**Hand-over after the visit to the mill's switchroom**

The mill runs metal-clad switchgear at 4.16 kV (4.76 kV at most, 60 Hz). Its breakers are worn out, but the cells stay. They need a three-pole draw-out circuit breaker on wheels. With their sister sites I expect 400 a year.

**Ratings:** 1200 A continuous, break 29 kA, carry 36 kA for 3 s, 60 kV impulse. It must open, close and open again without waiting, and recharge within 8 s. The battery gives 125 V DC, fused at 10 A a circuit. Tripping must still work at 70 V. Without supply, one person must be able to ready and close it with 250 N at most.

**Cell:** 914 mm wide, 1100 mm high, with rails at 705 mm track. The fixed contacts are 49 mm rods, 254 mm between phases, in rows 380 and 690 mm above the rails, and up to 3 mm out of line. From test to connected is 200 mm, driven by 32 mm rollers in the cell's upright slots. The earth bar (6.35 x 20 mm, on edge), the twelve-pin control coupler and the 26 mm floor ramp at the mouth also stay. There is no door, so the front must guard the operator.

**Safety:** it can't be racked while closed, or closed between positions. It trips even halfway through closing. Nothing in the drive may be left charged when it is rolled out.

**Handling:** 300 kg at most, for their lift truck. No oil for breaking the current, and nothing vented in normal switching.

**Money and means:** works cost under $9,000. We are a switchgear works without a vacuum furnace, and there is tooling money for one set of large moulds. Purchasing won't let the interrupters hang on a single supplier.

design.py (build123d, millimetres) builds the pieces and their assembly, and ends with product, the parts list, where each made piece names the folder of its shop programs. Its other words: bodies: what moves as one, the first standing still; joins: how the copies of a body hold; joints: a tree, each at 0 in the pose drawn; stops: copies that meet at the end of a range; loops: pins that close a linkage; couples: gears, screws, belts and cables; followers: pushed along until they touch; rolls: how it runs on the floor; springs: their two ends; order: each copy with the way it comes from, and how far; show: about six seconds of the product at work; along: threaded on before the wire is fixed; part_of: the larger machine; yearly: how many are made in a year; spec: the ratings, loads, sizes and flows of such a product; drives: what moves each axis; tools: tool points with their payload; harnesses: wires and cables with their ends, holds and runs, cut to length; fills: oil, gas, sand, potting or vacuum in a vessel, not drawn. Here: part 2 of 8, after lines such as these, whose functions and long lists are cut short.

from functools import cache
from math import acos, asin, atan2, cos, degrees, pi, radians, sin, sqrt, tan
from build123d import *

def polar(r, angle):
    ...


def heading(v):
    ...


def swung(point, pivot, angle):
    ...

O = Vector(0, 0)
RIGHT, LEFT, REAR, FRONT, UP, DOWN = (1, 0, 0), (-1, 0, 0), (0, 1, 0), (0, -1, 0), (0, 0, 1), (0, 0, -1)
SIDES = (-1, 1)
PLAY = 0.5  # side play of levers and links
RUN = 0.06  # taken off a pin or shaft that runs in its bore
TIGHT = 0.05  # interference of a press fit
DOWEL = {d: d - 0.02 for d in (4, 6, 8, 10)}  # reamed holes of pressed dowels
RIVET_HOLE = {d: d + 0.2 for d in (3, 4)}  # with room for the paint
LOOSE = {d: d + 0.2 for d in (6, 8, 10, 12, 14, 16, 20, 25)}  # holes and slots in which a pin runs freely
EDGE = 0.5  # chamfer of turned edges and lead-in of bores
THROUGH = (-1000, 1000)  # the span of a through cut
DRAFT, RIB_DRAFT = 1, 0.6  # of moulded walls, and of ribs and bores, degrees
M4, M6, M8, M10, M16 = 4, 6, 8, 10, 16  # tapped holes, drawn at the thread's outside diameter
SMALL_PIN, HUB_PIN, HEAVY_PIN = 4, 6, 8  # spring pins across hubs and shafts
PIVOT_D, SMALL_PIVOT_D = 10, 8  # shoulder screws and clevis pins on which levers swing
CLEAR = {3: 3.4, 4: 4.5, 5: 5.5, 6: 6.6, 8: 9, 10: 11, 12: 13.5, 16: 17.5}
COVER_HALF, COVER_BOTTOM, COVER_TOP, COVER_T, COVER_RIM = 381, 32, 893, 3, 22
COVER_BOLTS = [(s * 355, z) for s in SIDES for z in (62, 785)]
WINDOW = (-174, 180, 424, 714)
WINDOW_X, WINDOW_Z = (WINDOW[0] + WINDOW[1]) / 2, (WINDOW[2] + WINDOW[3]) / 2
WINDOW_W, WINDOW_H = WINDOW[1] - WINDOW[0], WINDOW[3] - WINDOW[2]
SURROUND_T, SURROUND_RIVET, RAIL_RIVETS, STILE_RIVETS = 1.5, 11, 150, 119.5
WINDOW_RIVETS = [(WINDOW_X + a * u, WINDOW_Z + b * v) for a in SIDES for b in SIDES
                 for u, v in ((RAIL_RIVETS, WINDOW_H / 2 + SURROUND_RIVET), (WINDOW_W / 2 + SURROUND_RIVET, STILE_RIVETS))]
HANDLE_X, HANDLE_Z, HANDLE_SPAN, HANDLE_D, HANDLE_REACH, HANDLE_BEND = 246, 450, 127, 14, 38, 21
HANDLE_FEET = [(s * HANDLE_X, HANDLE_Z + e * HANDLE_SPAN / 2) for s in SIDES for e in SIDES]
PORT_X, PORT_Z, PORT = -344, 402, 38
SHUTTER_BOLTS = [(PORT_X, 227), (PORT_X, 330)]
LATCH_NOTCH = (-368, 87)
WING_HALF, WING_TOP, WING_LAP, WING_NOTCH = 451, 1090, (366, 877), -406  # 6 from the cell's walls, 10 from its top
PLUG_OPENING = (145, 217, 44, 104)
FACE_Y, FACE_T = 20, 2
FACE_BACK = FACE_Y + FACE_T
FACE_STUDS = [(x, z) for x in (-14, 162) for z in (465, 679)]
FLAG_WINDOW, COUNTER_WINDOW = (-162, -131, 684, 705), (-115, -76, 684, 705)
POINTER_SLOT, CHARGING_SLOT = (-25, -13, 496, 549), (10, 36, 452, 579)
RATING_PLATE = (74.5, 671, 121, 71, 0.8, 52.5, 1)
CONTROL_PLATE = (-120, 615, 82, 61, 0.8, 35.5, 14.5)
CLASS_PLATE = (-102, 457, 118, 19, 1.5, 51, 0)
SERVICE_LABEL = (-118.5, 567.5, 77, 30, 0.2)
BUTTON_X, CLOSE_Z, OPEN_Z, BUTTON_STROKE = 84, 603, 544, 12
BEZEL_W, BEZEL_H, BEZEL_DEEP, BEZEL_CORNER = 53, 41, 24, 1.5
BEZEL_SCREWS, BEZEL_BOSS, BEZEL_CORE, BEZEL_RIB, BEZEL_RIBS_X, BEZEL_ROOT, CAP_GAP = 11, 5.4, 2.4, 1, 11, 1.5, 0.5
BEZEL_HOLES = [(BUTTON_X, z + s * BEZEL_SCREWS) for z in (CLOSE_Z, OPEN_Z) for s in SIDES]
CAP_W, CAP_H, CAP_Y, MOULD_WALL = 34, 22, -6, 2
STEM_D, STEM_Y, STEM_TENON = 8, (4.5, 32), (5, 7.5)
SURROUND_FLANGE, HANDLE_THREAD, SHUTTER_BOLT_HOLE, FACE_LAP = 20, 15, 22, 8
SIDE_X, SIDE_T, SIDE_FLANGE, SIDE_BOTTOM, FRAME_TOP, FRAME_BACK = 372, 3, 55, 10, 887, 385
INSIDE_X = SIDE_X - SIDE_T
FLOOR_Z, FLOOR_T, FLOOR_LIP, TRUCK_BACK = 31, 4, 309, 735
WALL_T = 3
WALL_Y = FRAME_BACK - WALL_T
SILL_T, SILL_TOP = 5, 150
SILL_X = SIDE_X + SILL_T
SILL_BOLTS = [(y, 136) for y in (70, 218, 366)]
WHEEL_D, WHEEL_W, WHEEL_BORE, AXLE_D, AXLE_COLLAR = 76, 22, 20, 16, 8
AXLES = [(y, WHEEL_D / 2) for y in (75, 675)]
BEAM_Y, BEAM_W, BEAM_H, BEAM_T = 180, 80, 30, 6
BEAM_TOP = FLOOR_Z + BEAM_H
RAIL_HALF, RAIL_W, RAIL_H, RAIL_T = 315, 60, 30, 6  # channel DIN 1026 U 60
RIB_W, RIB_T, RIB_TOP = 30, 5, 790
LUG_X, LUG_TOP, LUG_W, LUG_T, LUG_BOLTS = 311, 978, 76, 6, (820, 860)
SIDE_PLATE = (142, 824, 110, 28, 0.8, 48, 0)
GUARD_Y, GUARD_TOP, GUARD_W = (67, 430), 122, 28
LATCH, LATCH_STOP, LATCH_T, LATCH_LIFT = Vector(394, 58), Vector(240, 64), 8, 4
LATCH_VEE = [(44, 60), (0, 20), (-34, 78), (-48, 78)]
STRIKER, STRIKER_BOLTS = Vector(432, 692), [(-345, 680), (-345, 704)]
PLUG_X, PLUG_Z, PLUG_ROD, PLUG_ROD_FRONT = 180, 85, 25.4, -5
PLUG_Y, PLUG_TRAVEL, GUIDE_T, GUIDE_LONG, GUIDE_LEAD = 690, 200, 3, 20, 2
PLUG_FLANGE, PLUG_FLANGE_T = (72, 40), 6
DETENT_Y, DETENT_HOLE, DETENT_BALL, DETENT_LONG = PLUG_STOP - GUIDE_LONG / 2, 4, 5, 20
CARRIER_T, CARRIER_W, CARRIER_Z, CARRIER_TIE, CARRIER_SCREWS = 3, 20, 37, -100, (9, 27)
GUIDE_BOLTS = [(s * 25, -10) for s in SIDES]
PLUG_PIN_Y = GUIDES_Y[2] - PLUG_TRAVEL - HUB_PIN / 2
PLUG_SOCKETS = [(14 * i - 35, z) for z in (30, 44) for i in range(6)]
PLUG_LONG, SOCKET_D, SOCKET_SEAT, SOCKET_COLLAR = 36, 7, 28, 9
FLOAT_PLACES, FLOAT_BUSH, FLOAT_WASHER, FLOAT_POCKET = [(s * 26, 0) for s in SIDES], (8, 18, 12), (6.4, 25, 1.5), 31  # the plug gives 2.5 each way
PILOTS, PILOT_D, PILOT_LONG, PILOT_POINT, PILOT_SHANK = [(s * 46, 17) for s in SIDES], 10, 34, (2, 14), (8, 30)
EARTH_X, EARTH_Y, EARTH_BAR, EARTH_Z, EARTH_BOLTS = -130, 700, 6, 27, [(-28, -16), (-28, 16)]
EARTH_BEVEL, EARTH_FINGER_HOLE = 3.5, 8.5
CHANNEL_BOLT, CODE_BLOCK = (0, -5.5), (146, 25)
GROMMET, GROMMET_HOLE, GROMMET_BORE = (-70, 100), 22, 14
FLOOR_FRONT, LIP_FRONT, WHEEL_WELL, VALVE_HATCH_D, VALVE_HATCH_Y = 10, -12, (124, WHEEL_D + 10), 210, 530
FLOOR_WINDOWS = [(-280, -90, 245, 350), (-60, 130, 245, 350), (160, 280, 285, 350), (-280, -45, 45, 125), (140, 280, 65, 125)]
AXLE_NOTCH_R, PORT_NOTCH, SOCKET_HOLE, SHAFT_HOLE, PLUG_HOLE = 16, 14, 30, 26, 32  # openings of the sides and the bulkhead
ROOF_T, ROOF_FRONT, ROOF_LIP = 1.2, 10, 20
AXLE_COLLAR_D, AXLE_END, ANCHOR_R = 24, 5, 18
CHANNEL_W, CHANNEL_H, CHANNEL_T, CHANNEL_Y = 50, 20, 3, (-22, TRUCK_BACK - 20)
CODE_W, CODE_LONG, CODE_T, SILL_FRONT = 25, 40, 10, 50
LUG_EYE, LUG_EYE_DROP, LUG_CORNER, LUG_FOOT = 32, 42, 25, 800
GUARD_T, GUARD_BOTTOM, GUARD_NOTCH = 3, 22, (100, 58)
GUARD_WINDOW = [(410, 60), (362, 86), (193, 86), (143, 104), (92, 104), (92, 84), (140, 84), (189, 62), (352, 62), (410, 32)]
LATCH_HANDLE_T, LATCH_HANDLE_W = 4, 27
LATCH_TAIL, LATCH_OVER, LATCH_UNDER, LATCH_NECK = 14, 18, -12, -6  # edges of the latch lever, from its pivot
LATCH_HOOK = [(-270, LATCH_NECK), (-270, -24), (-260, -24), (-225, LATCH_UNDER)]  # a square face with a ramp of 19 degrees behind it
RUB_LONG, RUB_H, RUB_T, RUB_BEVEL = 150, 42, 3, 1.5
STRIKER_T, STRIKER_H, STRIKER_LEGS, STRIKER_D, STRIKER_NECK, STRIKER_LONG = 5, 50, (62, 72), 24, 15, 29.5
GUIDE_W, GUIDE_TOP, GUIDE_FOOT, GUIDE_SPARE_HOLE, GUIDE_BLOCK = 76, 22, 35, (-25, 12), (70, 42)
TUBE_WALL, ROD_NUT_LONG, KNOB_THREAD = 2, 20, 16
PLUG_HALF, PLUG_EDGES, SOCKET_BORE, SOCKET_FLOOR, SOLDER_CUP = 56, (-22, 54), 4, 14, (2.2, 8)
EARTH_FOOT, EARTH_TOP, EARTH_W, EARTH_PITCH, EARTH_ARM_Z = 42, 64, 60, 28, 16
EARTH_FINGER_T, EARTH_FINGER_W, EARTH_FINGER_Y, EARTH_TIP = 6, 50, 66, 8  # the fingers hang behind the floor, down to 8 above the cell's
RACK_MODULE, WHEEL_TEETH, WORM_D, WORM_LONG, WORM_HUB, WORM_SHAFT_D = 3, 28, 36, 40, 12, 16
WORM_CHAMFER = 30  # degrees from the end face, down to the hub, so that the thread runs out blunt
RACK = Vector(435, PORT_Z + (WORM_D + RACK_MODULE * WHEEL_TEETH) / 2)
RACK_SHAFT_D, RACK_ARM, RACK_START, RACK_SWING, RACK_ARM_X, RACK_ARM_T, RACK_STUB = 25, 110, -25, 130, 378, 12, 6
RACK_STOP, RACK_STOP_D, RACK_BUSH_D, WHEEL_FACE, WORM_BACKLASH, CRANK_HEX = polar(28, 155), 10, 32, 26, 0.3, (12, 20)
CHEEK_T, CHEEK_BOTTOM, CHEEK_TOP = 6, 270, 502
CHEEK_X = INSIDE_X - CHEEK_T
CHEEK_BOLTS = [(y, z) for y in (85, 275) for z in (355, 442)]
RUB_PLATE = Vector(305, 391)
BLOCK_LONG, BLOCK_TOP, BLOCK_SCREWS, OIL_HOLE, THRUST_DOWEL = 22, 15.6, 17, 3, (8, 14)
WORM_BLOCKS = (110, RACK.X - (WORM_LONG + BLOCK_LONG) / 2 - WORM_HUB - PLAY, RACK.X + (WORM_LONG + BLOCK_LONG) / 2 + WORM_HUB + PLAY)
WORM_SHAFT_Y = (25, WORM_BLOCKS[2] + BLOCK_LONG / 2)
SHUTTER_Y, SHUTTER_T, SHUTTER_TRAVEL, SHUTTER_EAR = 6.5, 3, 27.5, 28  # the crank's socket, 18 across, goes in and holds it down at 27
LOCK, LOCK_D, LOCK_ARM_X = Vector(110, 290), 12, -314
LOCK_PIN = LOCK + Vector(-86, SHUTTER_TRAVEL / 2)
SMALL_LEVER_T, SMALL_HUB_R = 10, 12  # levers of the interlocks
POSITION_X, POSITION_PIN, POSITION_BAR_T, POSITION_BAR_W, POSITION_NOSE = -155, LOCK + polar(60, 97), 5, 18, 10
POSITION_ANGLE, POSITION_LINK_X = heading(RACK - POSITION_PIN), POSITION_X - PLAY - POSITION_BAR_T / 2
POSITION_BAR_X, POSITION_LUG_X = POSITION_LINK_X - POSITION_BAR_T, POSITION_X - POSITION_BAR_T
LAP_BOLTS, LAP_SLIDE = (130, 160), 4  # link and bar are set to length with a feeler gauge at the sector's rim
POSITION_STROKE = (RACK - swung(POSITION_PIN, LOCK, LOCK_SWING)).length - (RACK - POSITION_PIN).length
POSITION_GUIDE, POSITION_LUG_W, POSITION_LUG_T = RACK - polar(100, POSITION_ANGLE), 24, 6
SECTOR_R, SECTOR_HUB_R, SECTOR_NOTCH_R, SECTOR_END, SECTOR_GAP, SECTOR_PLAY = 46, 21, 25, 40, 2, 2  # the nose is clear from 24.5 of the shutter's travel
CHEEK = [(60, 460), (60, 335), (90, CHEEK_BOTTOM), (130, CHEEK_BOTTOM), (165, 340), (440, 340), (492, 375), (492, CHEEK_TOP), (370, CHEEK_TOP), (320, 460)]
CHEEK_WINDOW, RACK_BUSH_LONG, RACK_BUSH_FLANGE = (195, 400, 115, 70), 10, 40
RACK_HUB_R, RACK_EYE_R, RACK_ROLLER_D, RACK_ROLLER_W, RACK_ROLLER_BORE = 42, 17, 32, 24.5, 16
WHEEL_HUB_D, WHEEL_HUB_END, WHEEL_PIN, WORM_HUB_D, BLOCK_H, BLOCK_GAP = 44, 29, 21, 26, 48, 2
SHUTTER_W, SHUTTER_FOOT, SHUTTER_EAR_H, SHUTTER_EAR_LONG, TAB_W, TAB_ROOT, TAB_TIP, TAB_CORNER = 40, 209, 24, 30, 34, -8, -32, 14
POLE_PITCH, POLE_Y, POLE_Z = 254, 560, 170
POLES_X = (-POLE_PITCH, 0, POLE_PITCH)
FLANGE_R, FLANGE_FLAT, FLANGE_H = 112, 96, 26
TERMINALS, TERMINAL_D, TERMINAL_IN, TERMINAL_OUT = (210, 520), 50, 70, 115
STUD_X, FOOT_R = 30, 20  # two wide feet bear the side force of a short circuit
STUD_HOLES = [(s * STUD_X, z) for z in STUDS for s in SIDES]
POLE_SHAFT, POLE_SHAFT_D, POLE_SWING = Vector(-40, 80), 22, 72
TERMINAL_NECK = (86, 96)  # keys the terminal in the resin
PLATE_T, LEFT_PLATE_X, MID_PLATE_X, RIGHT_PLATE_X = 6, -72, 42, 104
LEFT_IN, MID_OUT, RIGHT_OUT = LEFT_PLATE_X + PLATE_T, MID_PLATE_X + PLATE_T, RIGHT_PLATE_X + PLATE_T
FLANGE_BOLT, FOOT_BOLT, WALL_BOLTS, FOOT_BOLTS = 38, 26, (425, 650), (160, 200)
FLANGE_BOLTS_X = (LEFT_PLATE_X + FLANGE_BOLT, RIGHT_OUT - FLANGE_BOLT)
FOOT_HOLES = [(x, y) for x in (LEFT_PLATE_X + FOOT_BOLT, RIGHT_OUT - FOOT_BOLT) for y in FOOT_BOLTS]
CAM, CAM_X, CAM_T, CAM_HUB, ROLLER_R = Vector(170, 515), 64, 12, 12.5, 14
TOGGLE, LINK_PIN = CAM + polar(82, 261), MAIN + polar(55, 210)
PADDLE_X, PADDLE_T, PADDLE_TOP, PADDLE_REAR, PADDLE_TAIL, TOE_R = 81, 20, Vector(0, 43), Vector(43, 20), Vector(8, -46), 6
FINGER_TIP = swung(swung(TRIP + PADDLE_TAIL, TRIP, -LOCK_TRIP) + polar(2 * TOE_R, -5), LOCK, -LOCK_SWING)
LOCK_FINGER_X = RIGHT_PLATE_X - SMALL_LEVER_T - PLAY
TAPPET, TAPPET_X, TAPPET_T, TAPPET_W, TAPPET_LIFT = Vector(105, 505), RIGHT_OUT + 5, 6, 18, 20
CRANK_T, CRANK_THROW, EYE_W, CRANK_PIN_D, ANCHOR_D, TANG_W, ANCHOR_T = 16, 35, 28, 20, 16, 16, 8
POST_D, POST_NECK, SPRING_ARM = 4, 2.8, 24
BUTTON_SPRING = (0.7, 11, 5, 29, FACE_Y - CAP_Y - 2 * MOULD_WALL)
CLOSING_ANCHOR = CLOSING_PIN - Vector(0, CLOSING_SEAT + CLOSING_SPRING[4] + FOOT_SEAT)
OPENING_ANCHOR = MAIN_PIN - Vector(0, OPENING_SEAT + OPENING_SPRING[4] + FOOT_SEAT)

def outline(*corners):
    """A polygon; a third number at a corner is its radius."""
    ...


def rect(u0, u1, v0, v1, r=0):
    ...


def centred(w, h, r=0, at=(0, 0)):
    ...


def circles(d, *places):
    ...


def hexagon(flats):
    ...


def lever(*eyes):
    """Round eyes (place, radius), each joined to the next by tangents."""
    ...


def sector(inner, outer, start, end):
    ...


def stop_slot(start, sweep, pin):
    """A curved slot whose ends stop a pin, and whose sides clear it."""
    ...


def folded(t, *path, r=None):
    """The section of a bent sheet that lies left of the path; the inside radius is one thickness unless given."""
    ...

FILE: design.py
def gear(module, teeth, first, backlash, root_r=0):
    """Involute teeth of 20 degrees, the first one at the angle given."""
    pitch = module * teeth / 2
    base, root, tip = pitch * cos(radians(20)), pitch - 1.25 * module, pitch + module
    radii = [max(base, root) + (tip - max(base, root)) * f for f in (0, 0.5, 1)]

    def half(r):
        pressure = acos(base / r)
        return degrees((pi * module / 2 - backlash) / (2 * pitch) + tan(radians(20)) - radians(20) - tan(pressure) + pressure)

    edges, step = [], 360 / teeth
    for i in range(teeth):
        mid, foot = first + i * step, half(radii[0])
        for s in SIDES:
            edges.append(Edge.make_three_point_arc(*[polar(r, mid + s * half(r)) for r in radii]))
            if base > root:
                edges.append(Edge.make_line(polar(root, mid + s * foot), polar(base, mid + s * foot)))
        edges.append(Edge.make_three_point_arc(*[polar(tip, mid + s * half(tip)) for s in (-1, 0, 1)]))
        edges.append(Edge.make_three_point_arc(*[polar(root, mid + a) for a in (foot, step / 2, step - foot)]))
    face = Face(Wire(edges))
    return face.fillet_2d(root_r, face.vertices().filter_by(lambda v: Vector(v).length < root + 0.01)) if root_r else face


# ---------------------------------------------------------------- features; sketches lie in (y, z), (x, z) or (x, y)
ACROSS = {"x": (Plane.YZ, Vector(RIGHT)), "y": (Plane.XZ, Vector(REAR)), "z": (Plane.XY, Vector(UP))}


def pad(axis, sketch, start, end, mode=Mode.ADD):
    plane, way = ACROSS[axis]
    extrude(sketch.moved(Pos(way * min(start, end)) * plane.location), abs(end - start), dir=way, mode=mode)


def cut(axis, sketch, start=THROUGH[0], end=THROUGH[1]):
    pad(axis, sketch, start, end, Mode.SUBTRACT)


def drill(axis, d, *places, span=THROUGH):
    cut(axis, circles(d, *places), *span)


def turn(axis, *profile, at=(0, 0, 0), mode=Mode.ADD):
    """Revolves corners (radius, place along the axis) about that axis through at."""
    way, out = ACROSS[axis][1], Vector(REAR if axis == "x" else RIGHT)
    revolve(outline(*profile).moved(Plane(at, x_dir=out, z_dir=out.cross(way)).location), Axis(at, way), mode=mode)


def drafted(axis, sketch, start, end, mode=Mode.ADD, draft=DRAFT):
    """A moulded boss or pocket that narrows from start to end."""
    plane, way = ACROSS[axis]
    boss = extrude(sketch, abs(end - start), dir=UP, taper=draft, mode=Mode.PRIVATE)
    along_normal = way.dot(plane.z_dir) * (end - start) > 0
    add((boss if along_normal else boss.mirror(Plane.XY)).moved(Pos(way * start) * plane.location), mode=mode)


def inside_corners(part):
    """The sharp inside edges of a lever that lies across x."""
    def sharp(edge):
        one, other = (face.normal_at(edge @ 0.5) for face in part.faces() if edge in face.edges())
        return one.get_angle(other) > 20 and edge.is_interior

    return part.edges().filter_by(Axis.X).filter_by(sharp)


def steps(*rounds):
    """The profile of a stepped shaft from (diameter, start, end) of each step."""
    return [(0, rounds[0][1]), *[(d / 2, h) for d, a, b in rounds for h in (a, b)], (0, rounds[-1][2])]


def shaft(*rounds, edges=(EDGE, EDGE)):
    """The same with chamfered ends."""
    first, (a, start), *middle, (b, end), last = steps(*rounds)
    return [first, (a - edges[0], start), (a, start + edges[0]), *middle, (b, end - edges[1]), (b - edges[1], end), last]


def bar(d, start, end, edge=1):
    return shaft((d, start, end), edges=(edge, edge))


def bore(axis, d, start, end):
    """A bore with a lead-in at each end."""
    r = d / 2
    turn(axis, (0, start), (r + EDGE, start), (r, start + EDGE), (r, end - EDGE), (r + EDGE, end), (0, end), mode=Mode.SUBTRACT)


def roller(inside, outside, long, edge=EDGE):
    with BuildPart() as part:
        turn("z", *bar(outside, 0, long, edge))
        bore("z", inside, 0, long)
    return part.part


def ring(inside, outside, long):
    with BuildPart() as part:
        turn("z", (inside / 2, 0), (outside / 2, 0), (outside / 2, long), (inside / 2, long))
    return part.part


def coil(wire, outside, coils, free, fitted):
    return ring(outside - 2 * wire, outside, fitted)


def link(axis, reach, half, bore, t):
    with BuildPart() as part:
        pad(axis, lever((O, half), (reach, half)), 0, t)
        drill(axis, bore, O, reach)
    return part.part


def crank(axis, bore, hub, reach, eye, hole, t, pin):
    """A lever with a cross pin through its hub; the arm lies along the sketch's first axis."""
    with BuildPart() as part:
        pad(axis, lever((O, hub), ((reach, 0), eye)), 0, t)
        drill(axis, bore)
        if hole:
            drill(axis, hole, (reach, 0))
        drill("z", pin, (t / 2, 0) if axis == "x" else (0, t / 2))
    return part.part


# ---------------------------------------------------------------- front
def make_cover():  # the two top corners have open bend reliefs
    bend = 2 * COVER_T
    with BuildPart() as part:
        pad("z", folded(COVER_T, (-COVER_HALF, COVER_RIM), (-COVER_HALF, 0), (COVER_HALF, 0), (COVER_HALF, COVER_RIM)), COVER_BOTTOM, COVER_TOP - bend - 1)
        pad("x", folded(COVER_T, (COVER_RIM, COVER_TOP), (0, COVER_TOP), (0, WINDOW[3])), bend + 1 - COVER_HALF, COVER_HALF - bend - 1)
        pad("z", rect(COVER_T + PLAY - COVER_HALF, COVER_HALF - COVER_T - PLAY, bend + 1, COVER_RIM), COVER_TOP - COVER_T, COVER_TOP)
        for s in SIDES:
            pad("x", rect(bend + 1, COVER_RIM, WINDOW[3], COVER_TOP), s * COVER_HALF, s * (COVER_HALF - COVER_T))
        cut("y", rect(*WINDOW))
        cut("y", centred(PORT, PORT, at=(PORT_X, PORT_Z)))
        cut("y", rect(*PLUG_OPENING))
        cut("y", rect(-COVER_HALF, LATCH_NOTCH[0], 0, LATCH_NOTCH[1]))
        drill("y", SHUTTER_BOLT_HOLE, *SHUTTER_BOLTS)
        drill("y", CLEAR[8], *COVER_BOLTS, *HANDLE_FEET)
        drill("y", RIVET_HOLE[4], *WINDOW_RIVETS)
    return part.part


def make_wing_frame():  # closes the cell beside and above the cover; a notch clears the latch handle
    x, z = WING_LAP
    with BuildPart() as part:
        pad("y", outline((-WING_HALF, COVER_BOTTOM), (-WING_HALF, WING_TOP, 6), (WING_HALF, WING_TOP, 6), (WING_HALF, COVER_BOTTOM),
                         (x, COVER_BOTTOM), (x, z), (-x, z), (-x, COVER_BOTTOM)), -COVER_T, 0)
        cut("y", rect(WING_NOTCH, 0, 0, LATCH_NOTCH[1]))
    return part.part


def surround_strip(long, rivets):
    with BuildPart() as part:
        pad("x", folded(SURROUND_T, (0, SURROUND_FLANGE), (0, 0), (FACE_Y - COVER_T - PLAY, 0)), -long / 2, long / 2)
        drill("y", RIVET_HOLE[4], *[(s * rivets, SURROUND_RIVET) for s in SIDES])
    return part.part


def make_window_rail():
    return surround_strip(WINDOW_W, RAIL_RIVETS)


def make_window_stile():
    return surround_strip(WINDOW_H - PLAY, STILE_RIVETS)


def make_handle():
    half = HANDLE_SPAN / 2
    with BuildPart() as part:
        with BuildLine(Plane.YZ):
            FilletPolyline((0, -half), (-HANDLE_REACH, -half), (-HANDLE_REACH, half), (0, half), radius=HANDLE_BEND)
        with BuildSketch(Plane.XZ):
            with Locations((0, -half)):
                Circle(HANDLE_D / 2)
        sweep()
        drill("y", M8, (0, -half), (0, half), span=(-HANDLE_THREAD, 0))
    return part.part


def make_faceplate():
    with BuildPart() as part:
        pad("y", centred(WINDOW_W + 2 * FACE_LAP, WINDOW_H + 2 * FACE_LAP, 3, (WINDOW_X, WINDOW_Z)), 0, FACE_T)
        for opening in (FLAG_WINDOW, COUNTER_WINDOW, POINTER_SLOT, CHARGING_SLOT):
            cut("y", rect(*opening))
        drill("y", CLEAR[8], *FACE_STUDS, (BUTTON_X, CLOSE_Z), (BUTTON_X, OPEN_Z))
        drill("y", RIVET_HOLE[3], *BEZEL_HOLES)
        drill("y", RIVET_HOLE[3], *[p for plate in (RATING_PLATE, CONTROL_PLATE, CLASS_PLATE) for p in plate_rivets(plate)])
    return part.part


def plate_rivets(plate):
    return [(plate[0] + s * plate[5], plate[1] + plate[6]) for s in SIDES]


def data_plate(w, h, t, rivets=0, rise=0):
    with BuildPart() as part:
        pad("y", centred(w, h, 1), -t, 0)
        if rivets:
            drill("y", RIVET_HOLE[3], (-rivets, rise), (rivets, rise))
    return part.part


def make_rating_plate():
    return data_plate(*RATING_PLATE[2:])


def make_control_plate():
    return data_plate(*CONTROL_PLATE[2:])


def make_class_plate():
    return data_plate(*CLASS_PLATE[2:])


def make_service_label():
    return data_plate(*SERVICE_LABEL[2:])


def make_serial_plate():
    return data_plate(*SIDE_PLATE[2:])


def make_bezel():
    wall, bosses = MOULD_WALL, [(0, s * BEZEL_SCREWS) for s in SIDES]
    with BuildSketch() as pocket:  # six ribs guide the cap
        add(centred(BEZEL_W - 2 * wall, BEZEL_H - 2 * wall, BEZEL_ROOT))
        for s in SIDES:
            add(rect(s * (CAP_W / 2 + CAP_GAP), s * BEZEL_W, -BEZEL_RIB / 2, BEZEL_RIB / 2, 0.3), mode=Mode.SUBTRACT)
            for x in (-BEZEL_RIBS_X, BEZEL_RIBS_X):
                add(rect(x - BEZEL_RIB / 2, x + BEZEL_RIB / 2, s * (CAP_H / 2 + CAP_GAP), s * BEZEL_H, 0.3), mode=Mode.SUBTRACT)
        walls = centred(BEZEL_W - 2 * wall, BEZEL_H - 2 * wall).wire()
        fillet(pocket.vertices().filter_by(lambda v: walls.distance_to(v) < 0.01 and (abs(v.X) < CAP_W / 2 or abs(v.Y) < CAP_H / 2)), BEZEL_ROOT)
    with BuildPart() as part:
        drafted("y", centred(BEZEL_W, BEZEL_H, BEZEL_CORNER), 0, -BEZEL_DEEP, draft=RIB_DRAFT)
        drafted("y", pocket.sketch, -BEZEL_DEEP, -wall, Mode.SUBTRACT, RIB_DRAFT)
        drafted("y", circles(BEZEL_BOSS, *bosses), -wall, BUTTON_STROKE - FACE_Y, draft=RIB_DRAFT)  # they take the screws and stop the cap
        fillet(part.faces().sort_by_distance((0, -wall, 0))[0].edges(), wall / 2)
        drill("y", STEM_D + 0.3)
        drafted("y", circles(BEZEL_CORE, *bosses), 0, BUTTON_STROKE - FACE_Y, Mode.SUBTRACT, RIB_DRAFT)
    return part.part


def make_button():
    with BuildPart() as part:
        drafted("y", centred(CAP_W, CAP_H, 2), 0, CAP_Y)
        drafted("y", centred(CAP_W - 2 * MOULD_WALL, CAP_H - 2 * MOULD_WALL, 1), 0, CAP_Y + MOULD_WALL, Mode.SUBTRACT)
        drafted("y", circles(STEM_D + 0.8), CAP_Y + MOULD_WALL, STEM_Y[0])
        fillet(part.edges().filter_by_position(Axis.Y, CAP_Y + MOULD_WALL - 0.01, CAP_Y + MOULD_WALL + 0.01), 0.4)
        drafted("y", circles(STEM_TENON[0] + 2 * TIGHT), STEM_Y[0], CAP_Y + MOULD_WALL, Mode.SUBTRACT, RIB_DRAFT)
    return part.part


def make_button_stem():  # its knurled tenon is pressed into the cap
    groove, _, clip = E_CLIPS[STEM_D]
    behind = FACE_BACK + clip + 0.05
    with BuildPart() as part:
        turn("y", *shaft((STEM_TENON[0] + 2 * TIGHT, STEM_Y[0] - STEM_TENON[1], STEM_Y[0]), (STEM_D, STEM_Y[0], FACE_BACK), (groove, FACE_BACK, behind), (STEM_D, behind, STEM_Y[1])))
    return part.part


def make_button_spring():
    return coil(*BUTTON_SPRING)


# ---------------------------------------------------------------- truck
def make_floor():
    edge = [(FLOOR_LIP, LIP_FRONT, 3), (FLOOR_LIP, FLOOR_FRONT, 0), (INSIDE_X, FLOOR_FRONT, 0), (INSIDE_X, FRAME_BACK, 0), (SIDE_X, FRAME_BACK, 0), (SIDE_X, TRUCK_BACK, 0)]
    with BuildPart() as part:
        pad("z", outline(*edge, *[(-x, y, r) for x, y, r in edge[::-1]]), -FLOOR_T, 0)
        for s in SIDES:
            for y, _ in AXLES:
                cut("z", centred(*WHEEL_WELL, 5, (s * SIDE_X, y)))
        drill("z", CLEAR[8], *[(EARTH_X + x, EARTH_Y + y) for x, y in EARTH_BOLTS])
        drill("z", CLEAR[5], CHANNEL_BOLT)
        drill("z", VALVE_HATCH_D, *[(x, VALVE_HATCH_Y) for x in POLES_X])  # the way to the fill valves, and out for the bursting discs
        for window in FLOOR_WINDOWS:
            cut("z", rect(*window, 20))
        cut("z", centred(TAPPET_T + 4 * PLAY, TAPPET_W + PLAY, at=(TAPPET_X + TAPPET_T / 2, TAPPET.X)))  # guides the discharge tappet
    return part.part


def side_sheet(left):
    with BuildPart() as part:
        pad("z", folded(SIDE_T, (0, FRAME_BACK), (0, COVER_T), (SIDE_FLANGE, COVER_T)), SIDE_BOTTOM, FRAME_TOP)
        drill("y", CLEAR[8], *[(x + SIDE_X, z) for x, z in COVER_BOLTS[:2]])
        drill("x", CLEAR[8], *SILL_BOLTS, *CHEEK_BOLTS, RUB_PLATE)
        cut("x", lever((AXLES[0], AXLE_NOTCH_R), ((AXLES[0][0], 0), AXLE_NOTCH_R)))
        if left:
            cut("x", rect(0, PORT_NOTCH, PORT_Z - PORT / 2 - 2, PORT_Z + PORT / 2))
            drill("y", CLEAR[8], *[(x + SIDE_X, z) for x, z in SHUTTER_BOLTS])
            drill("x", RIVET_HOLE[3], *plate_rivets(SIDE_PLATE))
            drill("x", CLEAR[6], LATCH_STOP)  # lets the latch's stop pin in
        else:
            drill("x", LOCK_D + 1, LOCK)  # lets the interlock shaft in
            mirror(about=Plane.YZ, mode=Mode.REPLACE)
    return part.part


def make_left_side():
    return side_sheet(True)


def make_right_side():
    return side_sheet(False)


def make_bulkhead():  # the earthed wall between the poles and the drive
    with BuildPart() as part:
        pad("y", rect(-INSIDE_X, INSIDE_X, FLOOR_Z, FRAME_TOP), 0, WALL_T)
        for s in SIDES:
            cut("y", rect(s * (CHEEK_X - 1), s * SIDE_X, CHEEK_BOTTOM - 1, CHEEK_TOP + 1))
        drill("y", SOCKET_HOLE, *[(pole + x, POLE_Z + z) for pole in POLES_X for x, z in STUD_HOLES])
        drill("y", SHAFT_HOLE, POLE_SHAFT + Vector(0, POLE_Z))
        cut("y", rect(-SIDE_X, PORT_X + BLOCK_TOP + BLOCK_GAP, PORT_Z - BLOCK_H / 2 - 1, PORT_Z + BLOCK_H / 2 + 1))
        drill("y", GROMMET_HOLE, GROMMET)
        cut("y", centred(PLUG_HOLE, PLUG_HOLE, 3, (PLUG_X, PLUG_Z)))
        cut("y", centred(POSITION_BAR_T + 3, POSITION_NOSE + 5, 1, (POSITION_BAR_X, RACK.Y - (RACK.X - WALL_Y - WALL_T / 2) * tan(radians(POSITION_ANGLE)))))
        drill("y", CLEAR[8], *[(x, z) for x in FLANGE_BOLTS_X for z in WALL_BOLTS], *STRIKER_BOLTS)
        drill("y", CLEAR[10], *[(s * LUG_X, z) for s in SIDES for z in LUG_BOLTS])
    return part.part


def make_roof():
    with BuildPart() as part:
        pad("x", folded(ROOF_T, (WALL_Y, 0), (ROOF_FRONT, 0), (ROOF_FRONT, -ROOF_LIP)), -INSIDE_X, INSIDE_X)
    return part.part


def channel(w, h, t):
    return outline((-w / 2, 0), (-w / 2, h), (w / 2, h), (w / 2, 0), (w / 2 - t, 0), (w / 2 - t, h - t), (t - w / 2, h - t), (t - w / 2, 0))


def make_floor_beam():
    with BuildPart() as part:
        pad("x", channel(BEAM_W, BEAM_H, BEAM_T), -INSIDE_X, INSIDE_X)
        drill("z", CLEAR[8], *[(x, y - BEAM_Y) for x, y in FOOT_HOLES])
    return part.part


def make_pole_rail():
    with BuildPart() as part:
        pad("x", channel(RAIL_W, RAIL_H, RAIL_T), -RAIL_HALF, RAIL_HALF)
        drill("z", CLEAR[12], *[(x + s * STUD_X, 0) for x in POLES_X for s in SIDES])
    return part.part


def make_wall_rib():  # ties the ends of the pole rails to each other and to the floor
    with BuildPart() as part:
        pad("z", centred(RIB_T, RIB_W), 0, RIB_TOP - FLOOR_Z)
    return part.part


def anchor_lug(anchor):
    with BuildPart() as part:
        pad("x", rect(-ANCHOR_R, ANCHOR_R, BEAM_TOP - anchor.Y, 0), 0, ANCHOR_T)
        pad("x", circles(2 * ANCHOR_R), 0, ANCHOR_T)
        drill("x", LOOSE[ANCHOR_D])
    return part.part


def make_closing_anchor():
    return anchor_lug(CLOSING_ANCHOR)


def make_opening_anchor():
    return anchor_lug(OPENING_ANCHOR)


def make_guide_channel():  # runs over the guide bar in the cell's floor
    half = CHANNEL_W / 2
    with BuildPart() as part:
        pad("y", folded(CHANNEL_T, (half, -CHANNEL_H), (half, 0), (-half, 0), (-half, -CHANNEL_H)), *CHANNEL_Y)
        drill("z", CLEAR[5], CHANNEL_BOLT)
    return part.part


def make_code_block():  # keeps the breaker out of a cell of a higher rating
    with BuildPart() as part:
        pad("z", centred(CODE_W, CODE_LONG), -CODE_T, 0)
    return part.part


def make_sill():
    with BuildPart() as part:
        pad("x", rect(SILL_FRONT, TRUCK_BACK, SIDE_BOTTOM, SILL_TOP, 3), -SILL_T / 2, SILL_T / 2)
        drill("x", CLEAR[8], *SILL_BOLTS)
        drill("x", LOOSE[AXLE_D], *AXLES)
        drill("x", M8, LATCH)
        drill("x", DOWEL[6], LATCH_STOP)
    return part.part


def make_axle():  # welded in flush, which leaves the latch's lane free for the cell's stop
    root, _, clip = E_CLIPS[AXLE_D]
    groove = AXLE_COLLAR + WHEEL_W + 2 * PLAY
    behind = groove + clip + 0.05
    with BuildPart() as part:
        turn("z", *shaft((AXLE_D, -SILL_T, 0), (AXLE_COLLAR_D, 0, AXLE_COLLAR), (AXLE_D - RUN, AXLE_COLLAR, groove), (root, groove, behind),
                         (AXLE_D - RUN, behind, groove + AXLE_END), edges=(1.2, 1)))
    return part.part


def make_wheel():
    return roller(WHEEL_BORE, WHEEL_D, WHEEL_W, 2)


def make_lifting_lug():
    half, foot = LUG_W / 2, LUG_FOOT - LUG_TOP
    with BuildPart() as part:
        pad("y", outline((-half, foot, 3), (half, foot, 3), (half, 0, LUG_CORNER), (-half, 0, LUG_CORNER)), 0, LUG_T)
        drill("y", LUG_EYE, (0, -LUG_EYE_DROP))
        drill("y", CLEAR[10], *[(0, z - LUG_TOP) for z in LUG_BOLTS])
    return part.part


def make_latch_guard():
    with BuildPart() as part:
        pad("y", folded(GUARD_T, (0, GUARD_TOP), (-GUARD_W, GUARD_TOP), (-GUARD_W, GUARD_BOTTOM)), *GUARD_Y)
        cut("x", outline(*GUARD_WINDOW))
        cut("x", rect(0, GUARD_NOTCH[0], 0, GUARD_NOTCH[1], 3))
    return part.part


def make_latch_lever():  # its hook rides over the stop on the cell's rail and drops behind it
    heel, point = Vector(LATCH_VEE[0]) - LATCH, Vector(LATCH_VEE[1]) - LATCH
    toe, stop = heel + (point - heel) * 0.55, LATCH_STOP - LATCH
    with BuildPart() as part:
        pad("x", outline((LATCH_TAIL, LATCH_UNDER, 10), (LATCH_TAIL, LATCH_OVER, 10), (heel.X + 18, LATCH_OVER, 3), heel, toe, (heel.X + 4, toe.Y, 3),
                         (heel.X + 16, LATCH_NECK, 3), *LATCH_HOOK), -LATCH_T, 0)
        drill("x", LOOSE[PIVOT_D])
        cut("x", stop_slot(stop, LATCH_LIFT, 6))
    return part.part


def make_latch_handle():
    with BuildPart() as part:
        pad("x", folded(LATCH_HANDLE_T, *[Vector(p) - Vector(LATCH_VEE[1]) for p in LATCH_VEE[::-1]]), -LATCH_HANDLE_W, 0)
    return part.part


def make_rub_plate():
    with BuildPart() as part:
        pad("x", centred(RUB_LONG, RUB_H, 3), -RUB_T / 2, RUB_T / 2)
        chamfer(part.faces().sort_by(Axis.X)[-1].edges(), RUB_BEVEL)
        drill("x", CLEAR[8])
    return part.part


def make_striker_bracket():  # its roller lifts the cell's shutter
    with BuildPart() as part:
        pad("z", folded(STRIKER_T, (0, STRIKER_LEGS[1]), (0, 0), (STRIKER_LEGS[0], 0)), -STRIKER_H / 2, STRIKER_H / 2)
        drill("x", M8, (STRIKER.X - FRAME_BACK, 0))
        drill("y", CLEAR[8], *[(x + SILL_X, z - STRIKER.Y) for x, z in STRIKER_BOLTS])
    return part.part


def make_striker_roller():
    with BuildPart() as part:
        turn("z", *shaft((STRIKER_NECK, 0, STRIKER_LONG / 2), (STRIKER_D, STRIKER_LONG / 2, STRIKER_LONG), edges=(EDGE, 1)))
        bore("z", PIVOT_D, 0, STRIKER_LONG)
    return part.part

def make_plug_guide():
    with BuildPart() as part:
        pad("x", folded(GUIDE_T, (0, GUIDE_TOP), (0, FLOOR_Z - PLUG_Z), (GUIDE_FOOT, FLOOR_Z - PLUG_Z)), -GUIDE_W / 2, GUIDE_W / 2)
        cut("y", centred(PLUG_ROD + 1.6, PLUG_ROD + 1.6, 1))
        drill("y", CLEAR[6], *GUIDE_BOLTS, GUIDE_SPARE_HOLE)
    return part.part


def make_guide_block():
    with BuildPart() as part:
        pad("y", centred(*GUIDE_BLOCK), 0, GUIDE_LONG)
        cut("y", centred(PLUG_ROD + 0.4, PLUG_ROD + 0.4, 3.2))
        for end, way in ((0, 1), (GUIDE_LONG, -1)):
            drafted("y", centred(*[PLUG_ROD + 0.4 + 2 * GUIDE_LEAD] * 2, 3.2 + GUIDE_LEAD), end, end + way * (GUIDE_LEAD + 1), Mode.SUBTRACT, 45)
        drill("y", M6, *GUIDE_BOLTS)
        drill("x", M8, (GUIDE_LONG / 2, 0), span=(0, GUIDE_BLOCK[0]))
    return part.part


def make_plug_rod():
    with BuildPart() as part:
        pad("y", centred(PLUG_ROD, PLUG_ROD, 3), PLUG_ROD_FRONT, PLUG_Y - PLUG_FLANGE_T / 2)
        cut("y", centred(PLUG_ROD - 2 * TUBE_WALL, PLUG_ROD - 2 * TUBE_WALL, 1))
        drill("z", HUB_PIN, (0, PLUG_PIN_Y))
        drill("x", DETENT_HOLE, (DETENT_Y, 0), (DETENT_Y - PLUG_TRAVEL, 0))
    return part.part


def make_rod_nut():  # tapped M16 for the operator's push handle
    with BuildPart() as part:
        turn("z", *bar(PLUG_ROD - 2 * TUBE_WALL - 0.2, 0, ROD_NUT_LONG))
        drill("z", KNOB_THREAD)
    return part.part


def make_plug_flange():  # welded to the rod's end, inside its hole
    with BuildPart() as part:
        pad("y", centred(*PLUG_FLANGE, 4), -PLUG_FLANGE_T, 0)
        cut("y", centred(PLUG_ROD + 0.2, PLUG_ROD + 0.2, 3))
        drill("y", M6, *FLOAT_PLACES)
    return part.part


def make_plug_body():  # floats on the flange, centred by two soft bushes
    with BuildPart() as part:
        pad("y", rect(-PLUG_HALF, PLUG_HALF, *PLUG_EDGES, 3), 0, PLUG_LONG)
        drill("y", SOCKET_D, *PLUG_SOCKETS)
        drill("y", SOCKET_COLLAR, *PLUG_SOCKETS, span=(SOCKET_SEAT, PLUG_LONG))
        drill("y", FLOAT_BUSH[1], *FLOAT_PLACES)
        drill("y", FLOAT_POCKET, *FLOAT_PLACES, span=(FLOAT_BUSH[2], PLUG_LONG))
        drill("y", PILOT_SHANK[0], *PILOTS)
        drill("x", M4, *[(y, CARRIER_Z) for y in CARRIER_SCREWS], span=(-PLUG_HALF, 11 - PLUG_HALF))
    return part.part


def make_plug_pilot():  # finds its hole in the cell from 4 off, and lines the plug up before a contact pin is touched
    (shank, deep), (tip, cone) = PILOT_SHANK, PILOT_POINT
    seat = (shank + TIGHT) / 2
    with BuildPart() as part:
        turn("z", (0, -deep), (seat - EDGE, -deep), (seat, EDGE - deep), (seat, 0), (PILOT_D / 2, 0), (PILOT_D / 2, PILOT_LONG - cone), (tip / 2, PILOT_LONG), (0, PILOT_LONG))
    return part.part


def make_loom_carrier():  # takes the pull off the solder cups, and passes over the rear guide
    with BuildPart() as part:
        pad("x", rect(CARRIER_TIE - 8, PLUG_LONG, -CARRIER_W / 2, CARRIER_W / 2, 3), -CARRIER_T, 0)
        drill("x", CLEAR[4], *[(y, 0) for y in CARRIER_SCREWS])
        for s in SIDES:
            cut("x", centred(6, 8, 1, (CARRIER_TIE, s * CARRIER_W / 2)))
    return part.part


def make_plug_socket():  # takes a sprung 4 mm pin of the cell, whose push its collar bears
    end = SOCKET_SEAT + 4
    with BuildPart() as part:
        turn("z", *shaft((SOCKET_D + TIGHT, 0, SOCKET_SEAT), (SOCKET_COLLAR - PLAY, SOCKET_SEAT, end)))
        turn("z", (0, SOCKET_FLOOR), (SOCKET_BORE / 2, SOCKET_FLOOR), (SOCKET_BORE / 2, end - 1), (SOCKET_BORE / 2 + 1, end), (0, end), mode=Mode.SUBTRACT)
        drill("z", SOLDER_CUP[0], span=(0, SOLDER_CUP[1]))
    return part.part


def make_earth_bracket():
    with BuildPart() as part:
        pad("y", folded(EARTH_BAR, (-EARTH_FOOT, 0), (EARTH_BAR / 2, 0), (EARTH_BAR / 2, EARTH_TOP), r=8), -EARTH_W / 2, EARTH_W / 2)
        pad("x", rect(0, EARTH_FINGER_Y + EARTH_FINGER_W / 2, EARTH_ARM_Z, EARTH_TOP), -EARTH_BAR / 2, EARTH_BAR / 2)
        drill("z", CLEAR[8], *EARTH_BOLTS)
        drill("x", LOOSE[8], *[(EARTH_FINGER_Y + s * EARTH_PITCH / 2, EARTH_Z) for s in SIDES])
    return part.part


def make_earth_finger():  # a pair grips the cell's earth bar, 6.35 x 20 on edge, which runs on under the truck
    t, half, lead = EARTH_FINGER_T, EARTH_FINGER_W / 2, EARTH_BEVEL / tan(radians(30))
    with BuildPart() as part:
        pad("z", outline((0, lead - half), (EARTH_BEVEL, -half), (t, -half), (t, half), (EARTH_BEVEL, half), (0, half - lead)), EARTH_TIP - FLOOR_Z - EARTH_Z, EARTH_TOP - EARTH_Z)
        drill("x", EARTH_FINGER_HOLE, *[(s * EARTH_PITCH / 2, 0) for s in SIDES])
    return part.part


# ---------------------------------------------------------------- racking gear and its interlock
def make_racking_cheek():
    with BuildPart() as part:
        pad("x", outline(*[(y - RACK.X, z - RACK.Y, 6) for y, z in CHEEK]), -CHEEK_T / 2, CHEEK_T / 2)
        drill("x", RACK_BUSH_D)
        cut("x", stop_slot(RACK_STOP, -RACK_SWING, RACK_STOP_D))
        drill("x", CLEAR[8], *[Vector(p) - RACK for p in (*CHEEK_BOLTS, RUB_PLATE)])
        drill("x", M6, *[Vector(y, PORT_Z + s * BLOCK_SCREWS) - RACK for y in WORM_BLOCKS for s in SIDES])
        drill("x", DOWEL[THRUST_DOWEL[0]], *[Vector(y, PORT_Z) - RACK for y in WORM_BLOCKS[1:]])
        drill("x", LOOSE[LOCK_D], LOCK - RACK)
        cut("x", centred(*CHEEK_WINDOW[2:], 15, Vector(CHEEK_WINDOW[:2]) - RACK))
        cut("x", centred(WORM_LONG + 6, 24, 4, (0, PORT_Z - RACK.Y)))  # clears the worm
    return part.part


def make_racking_bush():
    with BuildPart() as part:
        turn("z", *shaft((RACK_BUSH_D + TIGHT, -RACK_BUSH_LONG, 0), (RACK_BUSH_FLANGE, 0, RACK_ARM_X - INSIDE_X - PLAY)))
        bore("z", RACK_SHAFT_D, -RACK_BUSH_LONG, RACK_ARM_X - INSIDE_X - PLAY)
    return part.part


def make_racking_shaft():  # its ends stand out of the arms
    end = RACK_ARM_X + RACK_ARM_T
    with BuildPart() as part:
        turn("x", *bar(RACK_SHAFT_D - RUN, -end - RACK_STUB, end + RACK_STUB))
        drill("z", HUB_PIN, *[(s * (end - RACK_ARM_T / 2), 0) for s in SIDES])
        drill("z", HEAVY_PIN, (PORT_X + WHEEL_PIN, 0))
        cross_hole(HUB_PIN, POSITION_BAR_X, POSITION_ANGLE + 90 - RACK_START)
    return part.part


def make_racking_arm():
    with BuildPart() as part:
        add(crank("x", RACK_SHAFT_D, RACK_HUB_R, RACK_ARM, RACK_EYE_R, SHOULDER[RACK_ROLLER_BORE][0], RACK_ARM_T, HUB_PIN))
        drill("x", DOWEL[RACK_STOP_D], swung(RACK_STOP, O, -RACK_START))
    return part.part


def make_racking_roller():
    return roller(RACK_ROLLER_BORE, RACK_ROLLER_D, RACK_ROLLER_W, 1)


def make_worm_wheel():  # right-handed, at the worm's lead angle
    face = WHEEL_FACE
    twist = degrees(face * RACK_MODULE / WORM_D / (RACK_MODULE * WHEEL_TEETH / 2))
    teeth = gear(RACK_MODULE, WHEEL_TEETH, -90 - RACK_START - twist / 2, WORM_BACKLASH).moved(Plane.YZ.offset(-face / 2).location)
    with BuildPart() as part:
        add(Solid.extrude_linear_with_rotation(teeth, (-face / 2, 0, 0), (face, 0, 0), twist))
        turn("x", *bar(WHEEL_HUB_D, 0, WHEEL_HUB_END))
        bore("x", RACK_SHAFT_D, -face / 2, WHEEL_HUB_END)
        drill("z", HEAVY_PIN, (WHEEL_PIN, 0))
        drill("x", RACK_STOP_D, swung(RACK_STOP, O, -RACK_START))
    return part.part


def make_worm():  # one start, right-handed, 4.8 degrees: it locks itself
    lead, pitch, slope = pi * RACK_MODULE, WORM_D / 2, tan(radians(20))
    root, tip, half = pitch - 1.25 * RACK_MODULE, pitch + RACK_MODULE, WORM_LONG / 2
    gap = outline(*[(r, s * (lead / 4 + (r - pitch) * slope)) for r, s in ((root, -1), (tip + 0.5, -1), (tip + 0.5, 1), (root, 1))])
    groove = Solid.sweep(gap.moved(Plane.XZ.location).face(), Wire([Edge.make_helix(lead, lead, pitch)]), is_frenet=True)
    crest = half - (tip - WORM_HUB_D / 2) * tan(radians(WORM_CHAMFER))
    with BuildPart() as part:
        turn("z", *bar(WORM_HUB_D, -half - WORM_HUB, half + WORM_HUB, EDGE))
        turn("z", (WORM_HUB_D / 2, -half), (tip, -crest), (tip, crest), (WORM_HUB_D / 2, half))
        for i in range(-3, 3):
            add(groove.moved(Pos(0, 0, i * lead)), mode=Mode.SUBTRACT)
        bore("z", WORM_SHAFT_D, -half - WORM_HUB, half + WORM_HUB)
        drill("x", HUB_PIN, (0, half + WORM_HUB / 2))
    return part.part


def make_worm_shaft():  # a 12 mm hexagon takes the racking crank
    with BuildPart() as part:
        turn("y", *bar(WORM_SHAFT_D - RUN, WORM_SHAFT_Y[0] - RACK.X, WORM_SHAFT_Y[1] - RACK.X, 2))
        cut("y", circles(2 * WORM_SHAFT_D) - hexagon(CRANK_HEX[0]), WORM_SHAFT_Y[0] - RACK.X, WORM_SHAFT_Y[0] + CRANK_HEX[1] - RACK.X)
        drill("z", HUB_PIN, (0, (WORM_LONG + WORM_HUB) / 2))
    return part.part


def make_worm_bearing():
    with BuildPart() as part:
        pad("y", rect(-CHEEK_X - PORT_X, BLOCK_TOP, -BLOCK_H / 2, BLOCK_H / 2), -BLOCK_LONG / 2, BLOCK_LONG / 2)
        drill("y", WORM_SHAFT_D)
        drill("x", CLEAR[6], (0, -BLOCK_SCREWS), (0, BLOCK_SCREWS))
        drill("x", THRUST_DOWEL[0], span=(-CHEEK_X - PORT_X, 0))
        drill("x", OIL_HOLE, span=(0, BLOCK_TOP))
    return part.part


def make_port_shutter():
    top, ear, tab = PORT / 2 - 1, LOCK_PIN.Y - PORT_Z, TAB_W / 2
    with BuildPart() as part:
        pad("y", rect(-SHUTTER_W / 2, SHUTTER_W / 2, SHUTTER_FOOT - PORT_Z, top - 2 * SHUTTER_T - 1), 0, SHUTTER_T)
        pad("x", folded(SHUTTER_T, (SHUTTER_T, 0), (SHUTTER_T, top), (TAB_ROOT, top)), -tab, tab)
        pad("z", outline((-tab, TAB_ROOT), (-tab, TAB_TIP, TAB_CORNER), (tab, TAB_TIP, TAB_CORNER), (tab, TAB_ROOT)), top - SHUTTER_T, top)
        pad("z", folded(SHUTTER_T, (0, 0), (SHUTTER_EAR, 0), (SHUTTER_EAR, SHUTTER_EAR_LONG)), ear - SHUTTER_EAR_H / 2, ear + SHUTTER_EAR_H / 2)
        cut("x", lever(*[((LOCK_PIN.X - SHUTTER_Y + end, ear), LOOSE[6] / 2) for end in (-2.5, 1)]))
        for _, z in SHUTTER_BOLTS:
            cut("y", lever(*[((0, z - PORT_Z + end), LOOSE[12] / 2) for end in (0, SHUTTER_TRAVEL)]))
    return part.part


def make_interlock_shaft():
    with BuildPart() as part:
        turn("x", *bar(LOCK_D - RUN, PLAY - INSIDE_X, RIGHT_OUT + 1, 0.5))
        for x, angle in LOCK_PINS:
            cross_hole(SMALL_PIN, x, angle)
    return part.part


def cross_hole(d, x, angle):
    """A pin hole through a shaft along x, square to an arm at that angle."""
    with Locations(Pos(x, 0, 0) * Rot(angle, 0, 0)):
        Cylinder(d / 2, 70, mode=Mode.SUBTRACT)


BLOCKER_TIP = LINK_PIN - Vector(0, 27)
LOCK_PINS = [(LOCK_ARM_X + SMALL_LEVER_T / 2, heading(LOCK_PIN - LOCK)), (CAM_X + CAM_T / 2, heading(BLOCKER_TIP - LOCK)),
             (LOCK_FINGER_X + SMALL_LEVER_T / 2, heading(FINGER_TIP - LOCK)), (LEFT_PLATE_X - PLAY - SMALL_LEVER_T / 2, 0),
             (POSITION_X + SMALL_LEVER_T / 2, heading(POSITION_PIN - LOCK))]


def small_lever(bore, reach, eye, hole=0):
    return crank("x", bore, SMALL_HUB_R, reach, eye, hole, SMALL_LEVER_T, SMALL_PIN)


def make_interlock_arm():
    return small_lever(LOCK_D, (LOCK_PIN - LOCK).length, 8, DOWEL[6])


def make_interlock_blocker():  # meets the main lever while the breaker is closed
    return small_lever(LOCK_D, (BLOCKER_TIP - LOCK).length, 10)


def make_interlock_finger():  # holds the trip shaft turned while the port is open
    return small_lever(LOCK_D, (FINGER_TIP - LOCK).length, TOE_R)


def spring_lever(bore):
    return small_lever(bore, SPRING_ARM, 6, DOWEL[POST_D])


def make_interlock_lever():
    return spring_lever(LOCK_D)


def make_position_lever():
    return small_lever(LOCK_D, (POSITION_PIN - LOCK).length, POSITION_BAR_W / 2, M6)


def make_position_link():
    with BuildPart() as part:
        pad("x", lever((O, POSITION_BAR_W / 2), ((LAP_BOLTS[1] + LAP_SLIDE, 0), POSITION_BAR_W / 2)), -POSITION_BAR_T / 2, POSITION_BAR_T / 2)
        for along in LAP_BOLTS:
            cut("x", lever(*[((along + s * LAP_SLIDE, 0), CLEAR[6] / 2) for s in SIDES]))
        drill("x", SMALL_PIVOT_D)
    return part.part


def make_position_bar():  # between positions it rests on the sector's rim, and so keeps the breaker tripped
    guide, half = (POSITION_GUIDE - POSITION_PIN).length, POSITION_BAR_W / 2
    slot = [(guide - 1, 0), (guide + POSITION_STROKE + 1, 0)]
    nose = (RACK - POSITION_PIN).length + POSITION_STROKE - SECTOR_R - SECTOR_GAP
    with BuildPart() as part:
        pad("x", lever(((LAP_BOLTS[0], 0), half), (slot[1], half)), -POSITION_BAR_T / 2, POSITION_BAR_T / 2)
        pad("x", rect(guide, nose, -POSITION_NOSE / 2, POSITION_NOSE / 2, 2), -POSITION_BAR_T / 2, POSITION_BAR_T / 2)
        cut("x", lever(*[(end, LOOSE[SMALL_PIVOT_D] / 2) for end in slot]))
        drill("x", CLEAR[6], *[(along, 0) for along in LAP_BOLTS])
    return part.part


def make_position_sector():  # one notch for the test position, one for the connected
    with BuildPart() as part:
        pad("x", sector(SECTOR_HUB_R / 2, SECTOR_R, -SECTOR_END, RACK_SWING + SECTOR_END), -SMALL_LEVER_T / 2, SMALL_LEVER_T / 2)
        fillet(part.edges().filter_by(Axis.X).sort_by_distance(O)[-2:], 3)
        pad("x", circles(2 * SECTOR_HUB_R), -SMALL_LEVER_T / 2, SMALL_LEVER_T / 2)
        for angle in (0, RACK_SWING):
            cut("x", rect(SECTOR_NOTCH_R, 2 * SECTOR_R, -POSITION_NOSE / 2 - SECTOR_PLAY, POSITION_NOSE / 2 + SECTOR_PLAY, 1).rotate(Axis.Z, angle))
        drill("x", RACK_SHAFT_D)
        drill("y", HUB_PIN)
    return part.part


def make_position_lug():  # carries the position bar's guide screw
    half, wall = POSITION_LUG_W / 2, WALL_Y - POSITION_GUIDE.X
    with BuildPart() as part:
        pad("x", outline((-half, -half, 6), (wall, -half), (wall, half), (-half, half, 6)), 0, POSITION_LUG_T)
        drill("x", M6)
    return part.part


# ---------------------------------------------------------------- pole
TERMINAL = steps((TERMINAL_D, TERMINAL_IN, TERMINAL_NECK[0]), (TERMINAL_D - 5, *TERMINAL_NECK), (TERMINAL_D, TERMINAL_NECK[1], TERMINAL_OUT))


def flats(half):
    for s in SIDES:
        cut("z", rect(s * half, s * 2 * FLANGE_R, -FLANGE_R, FLANGE_R))
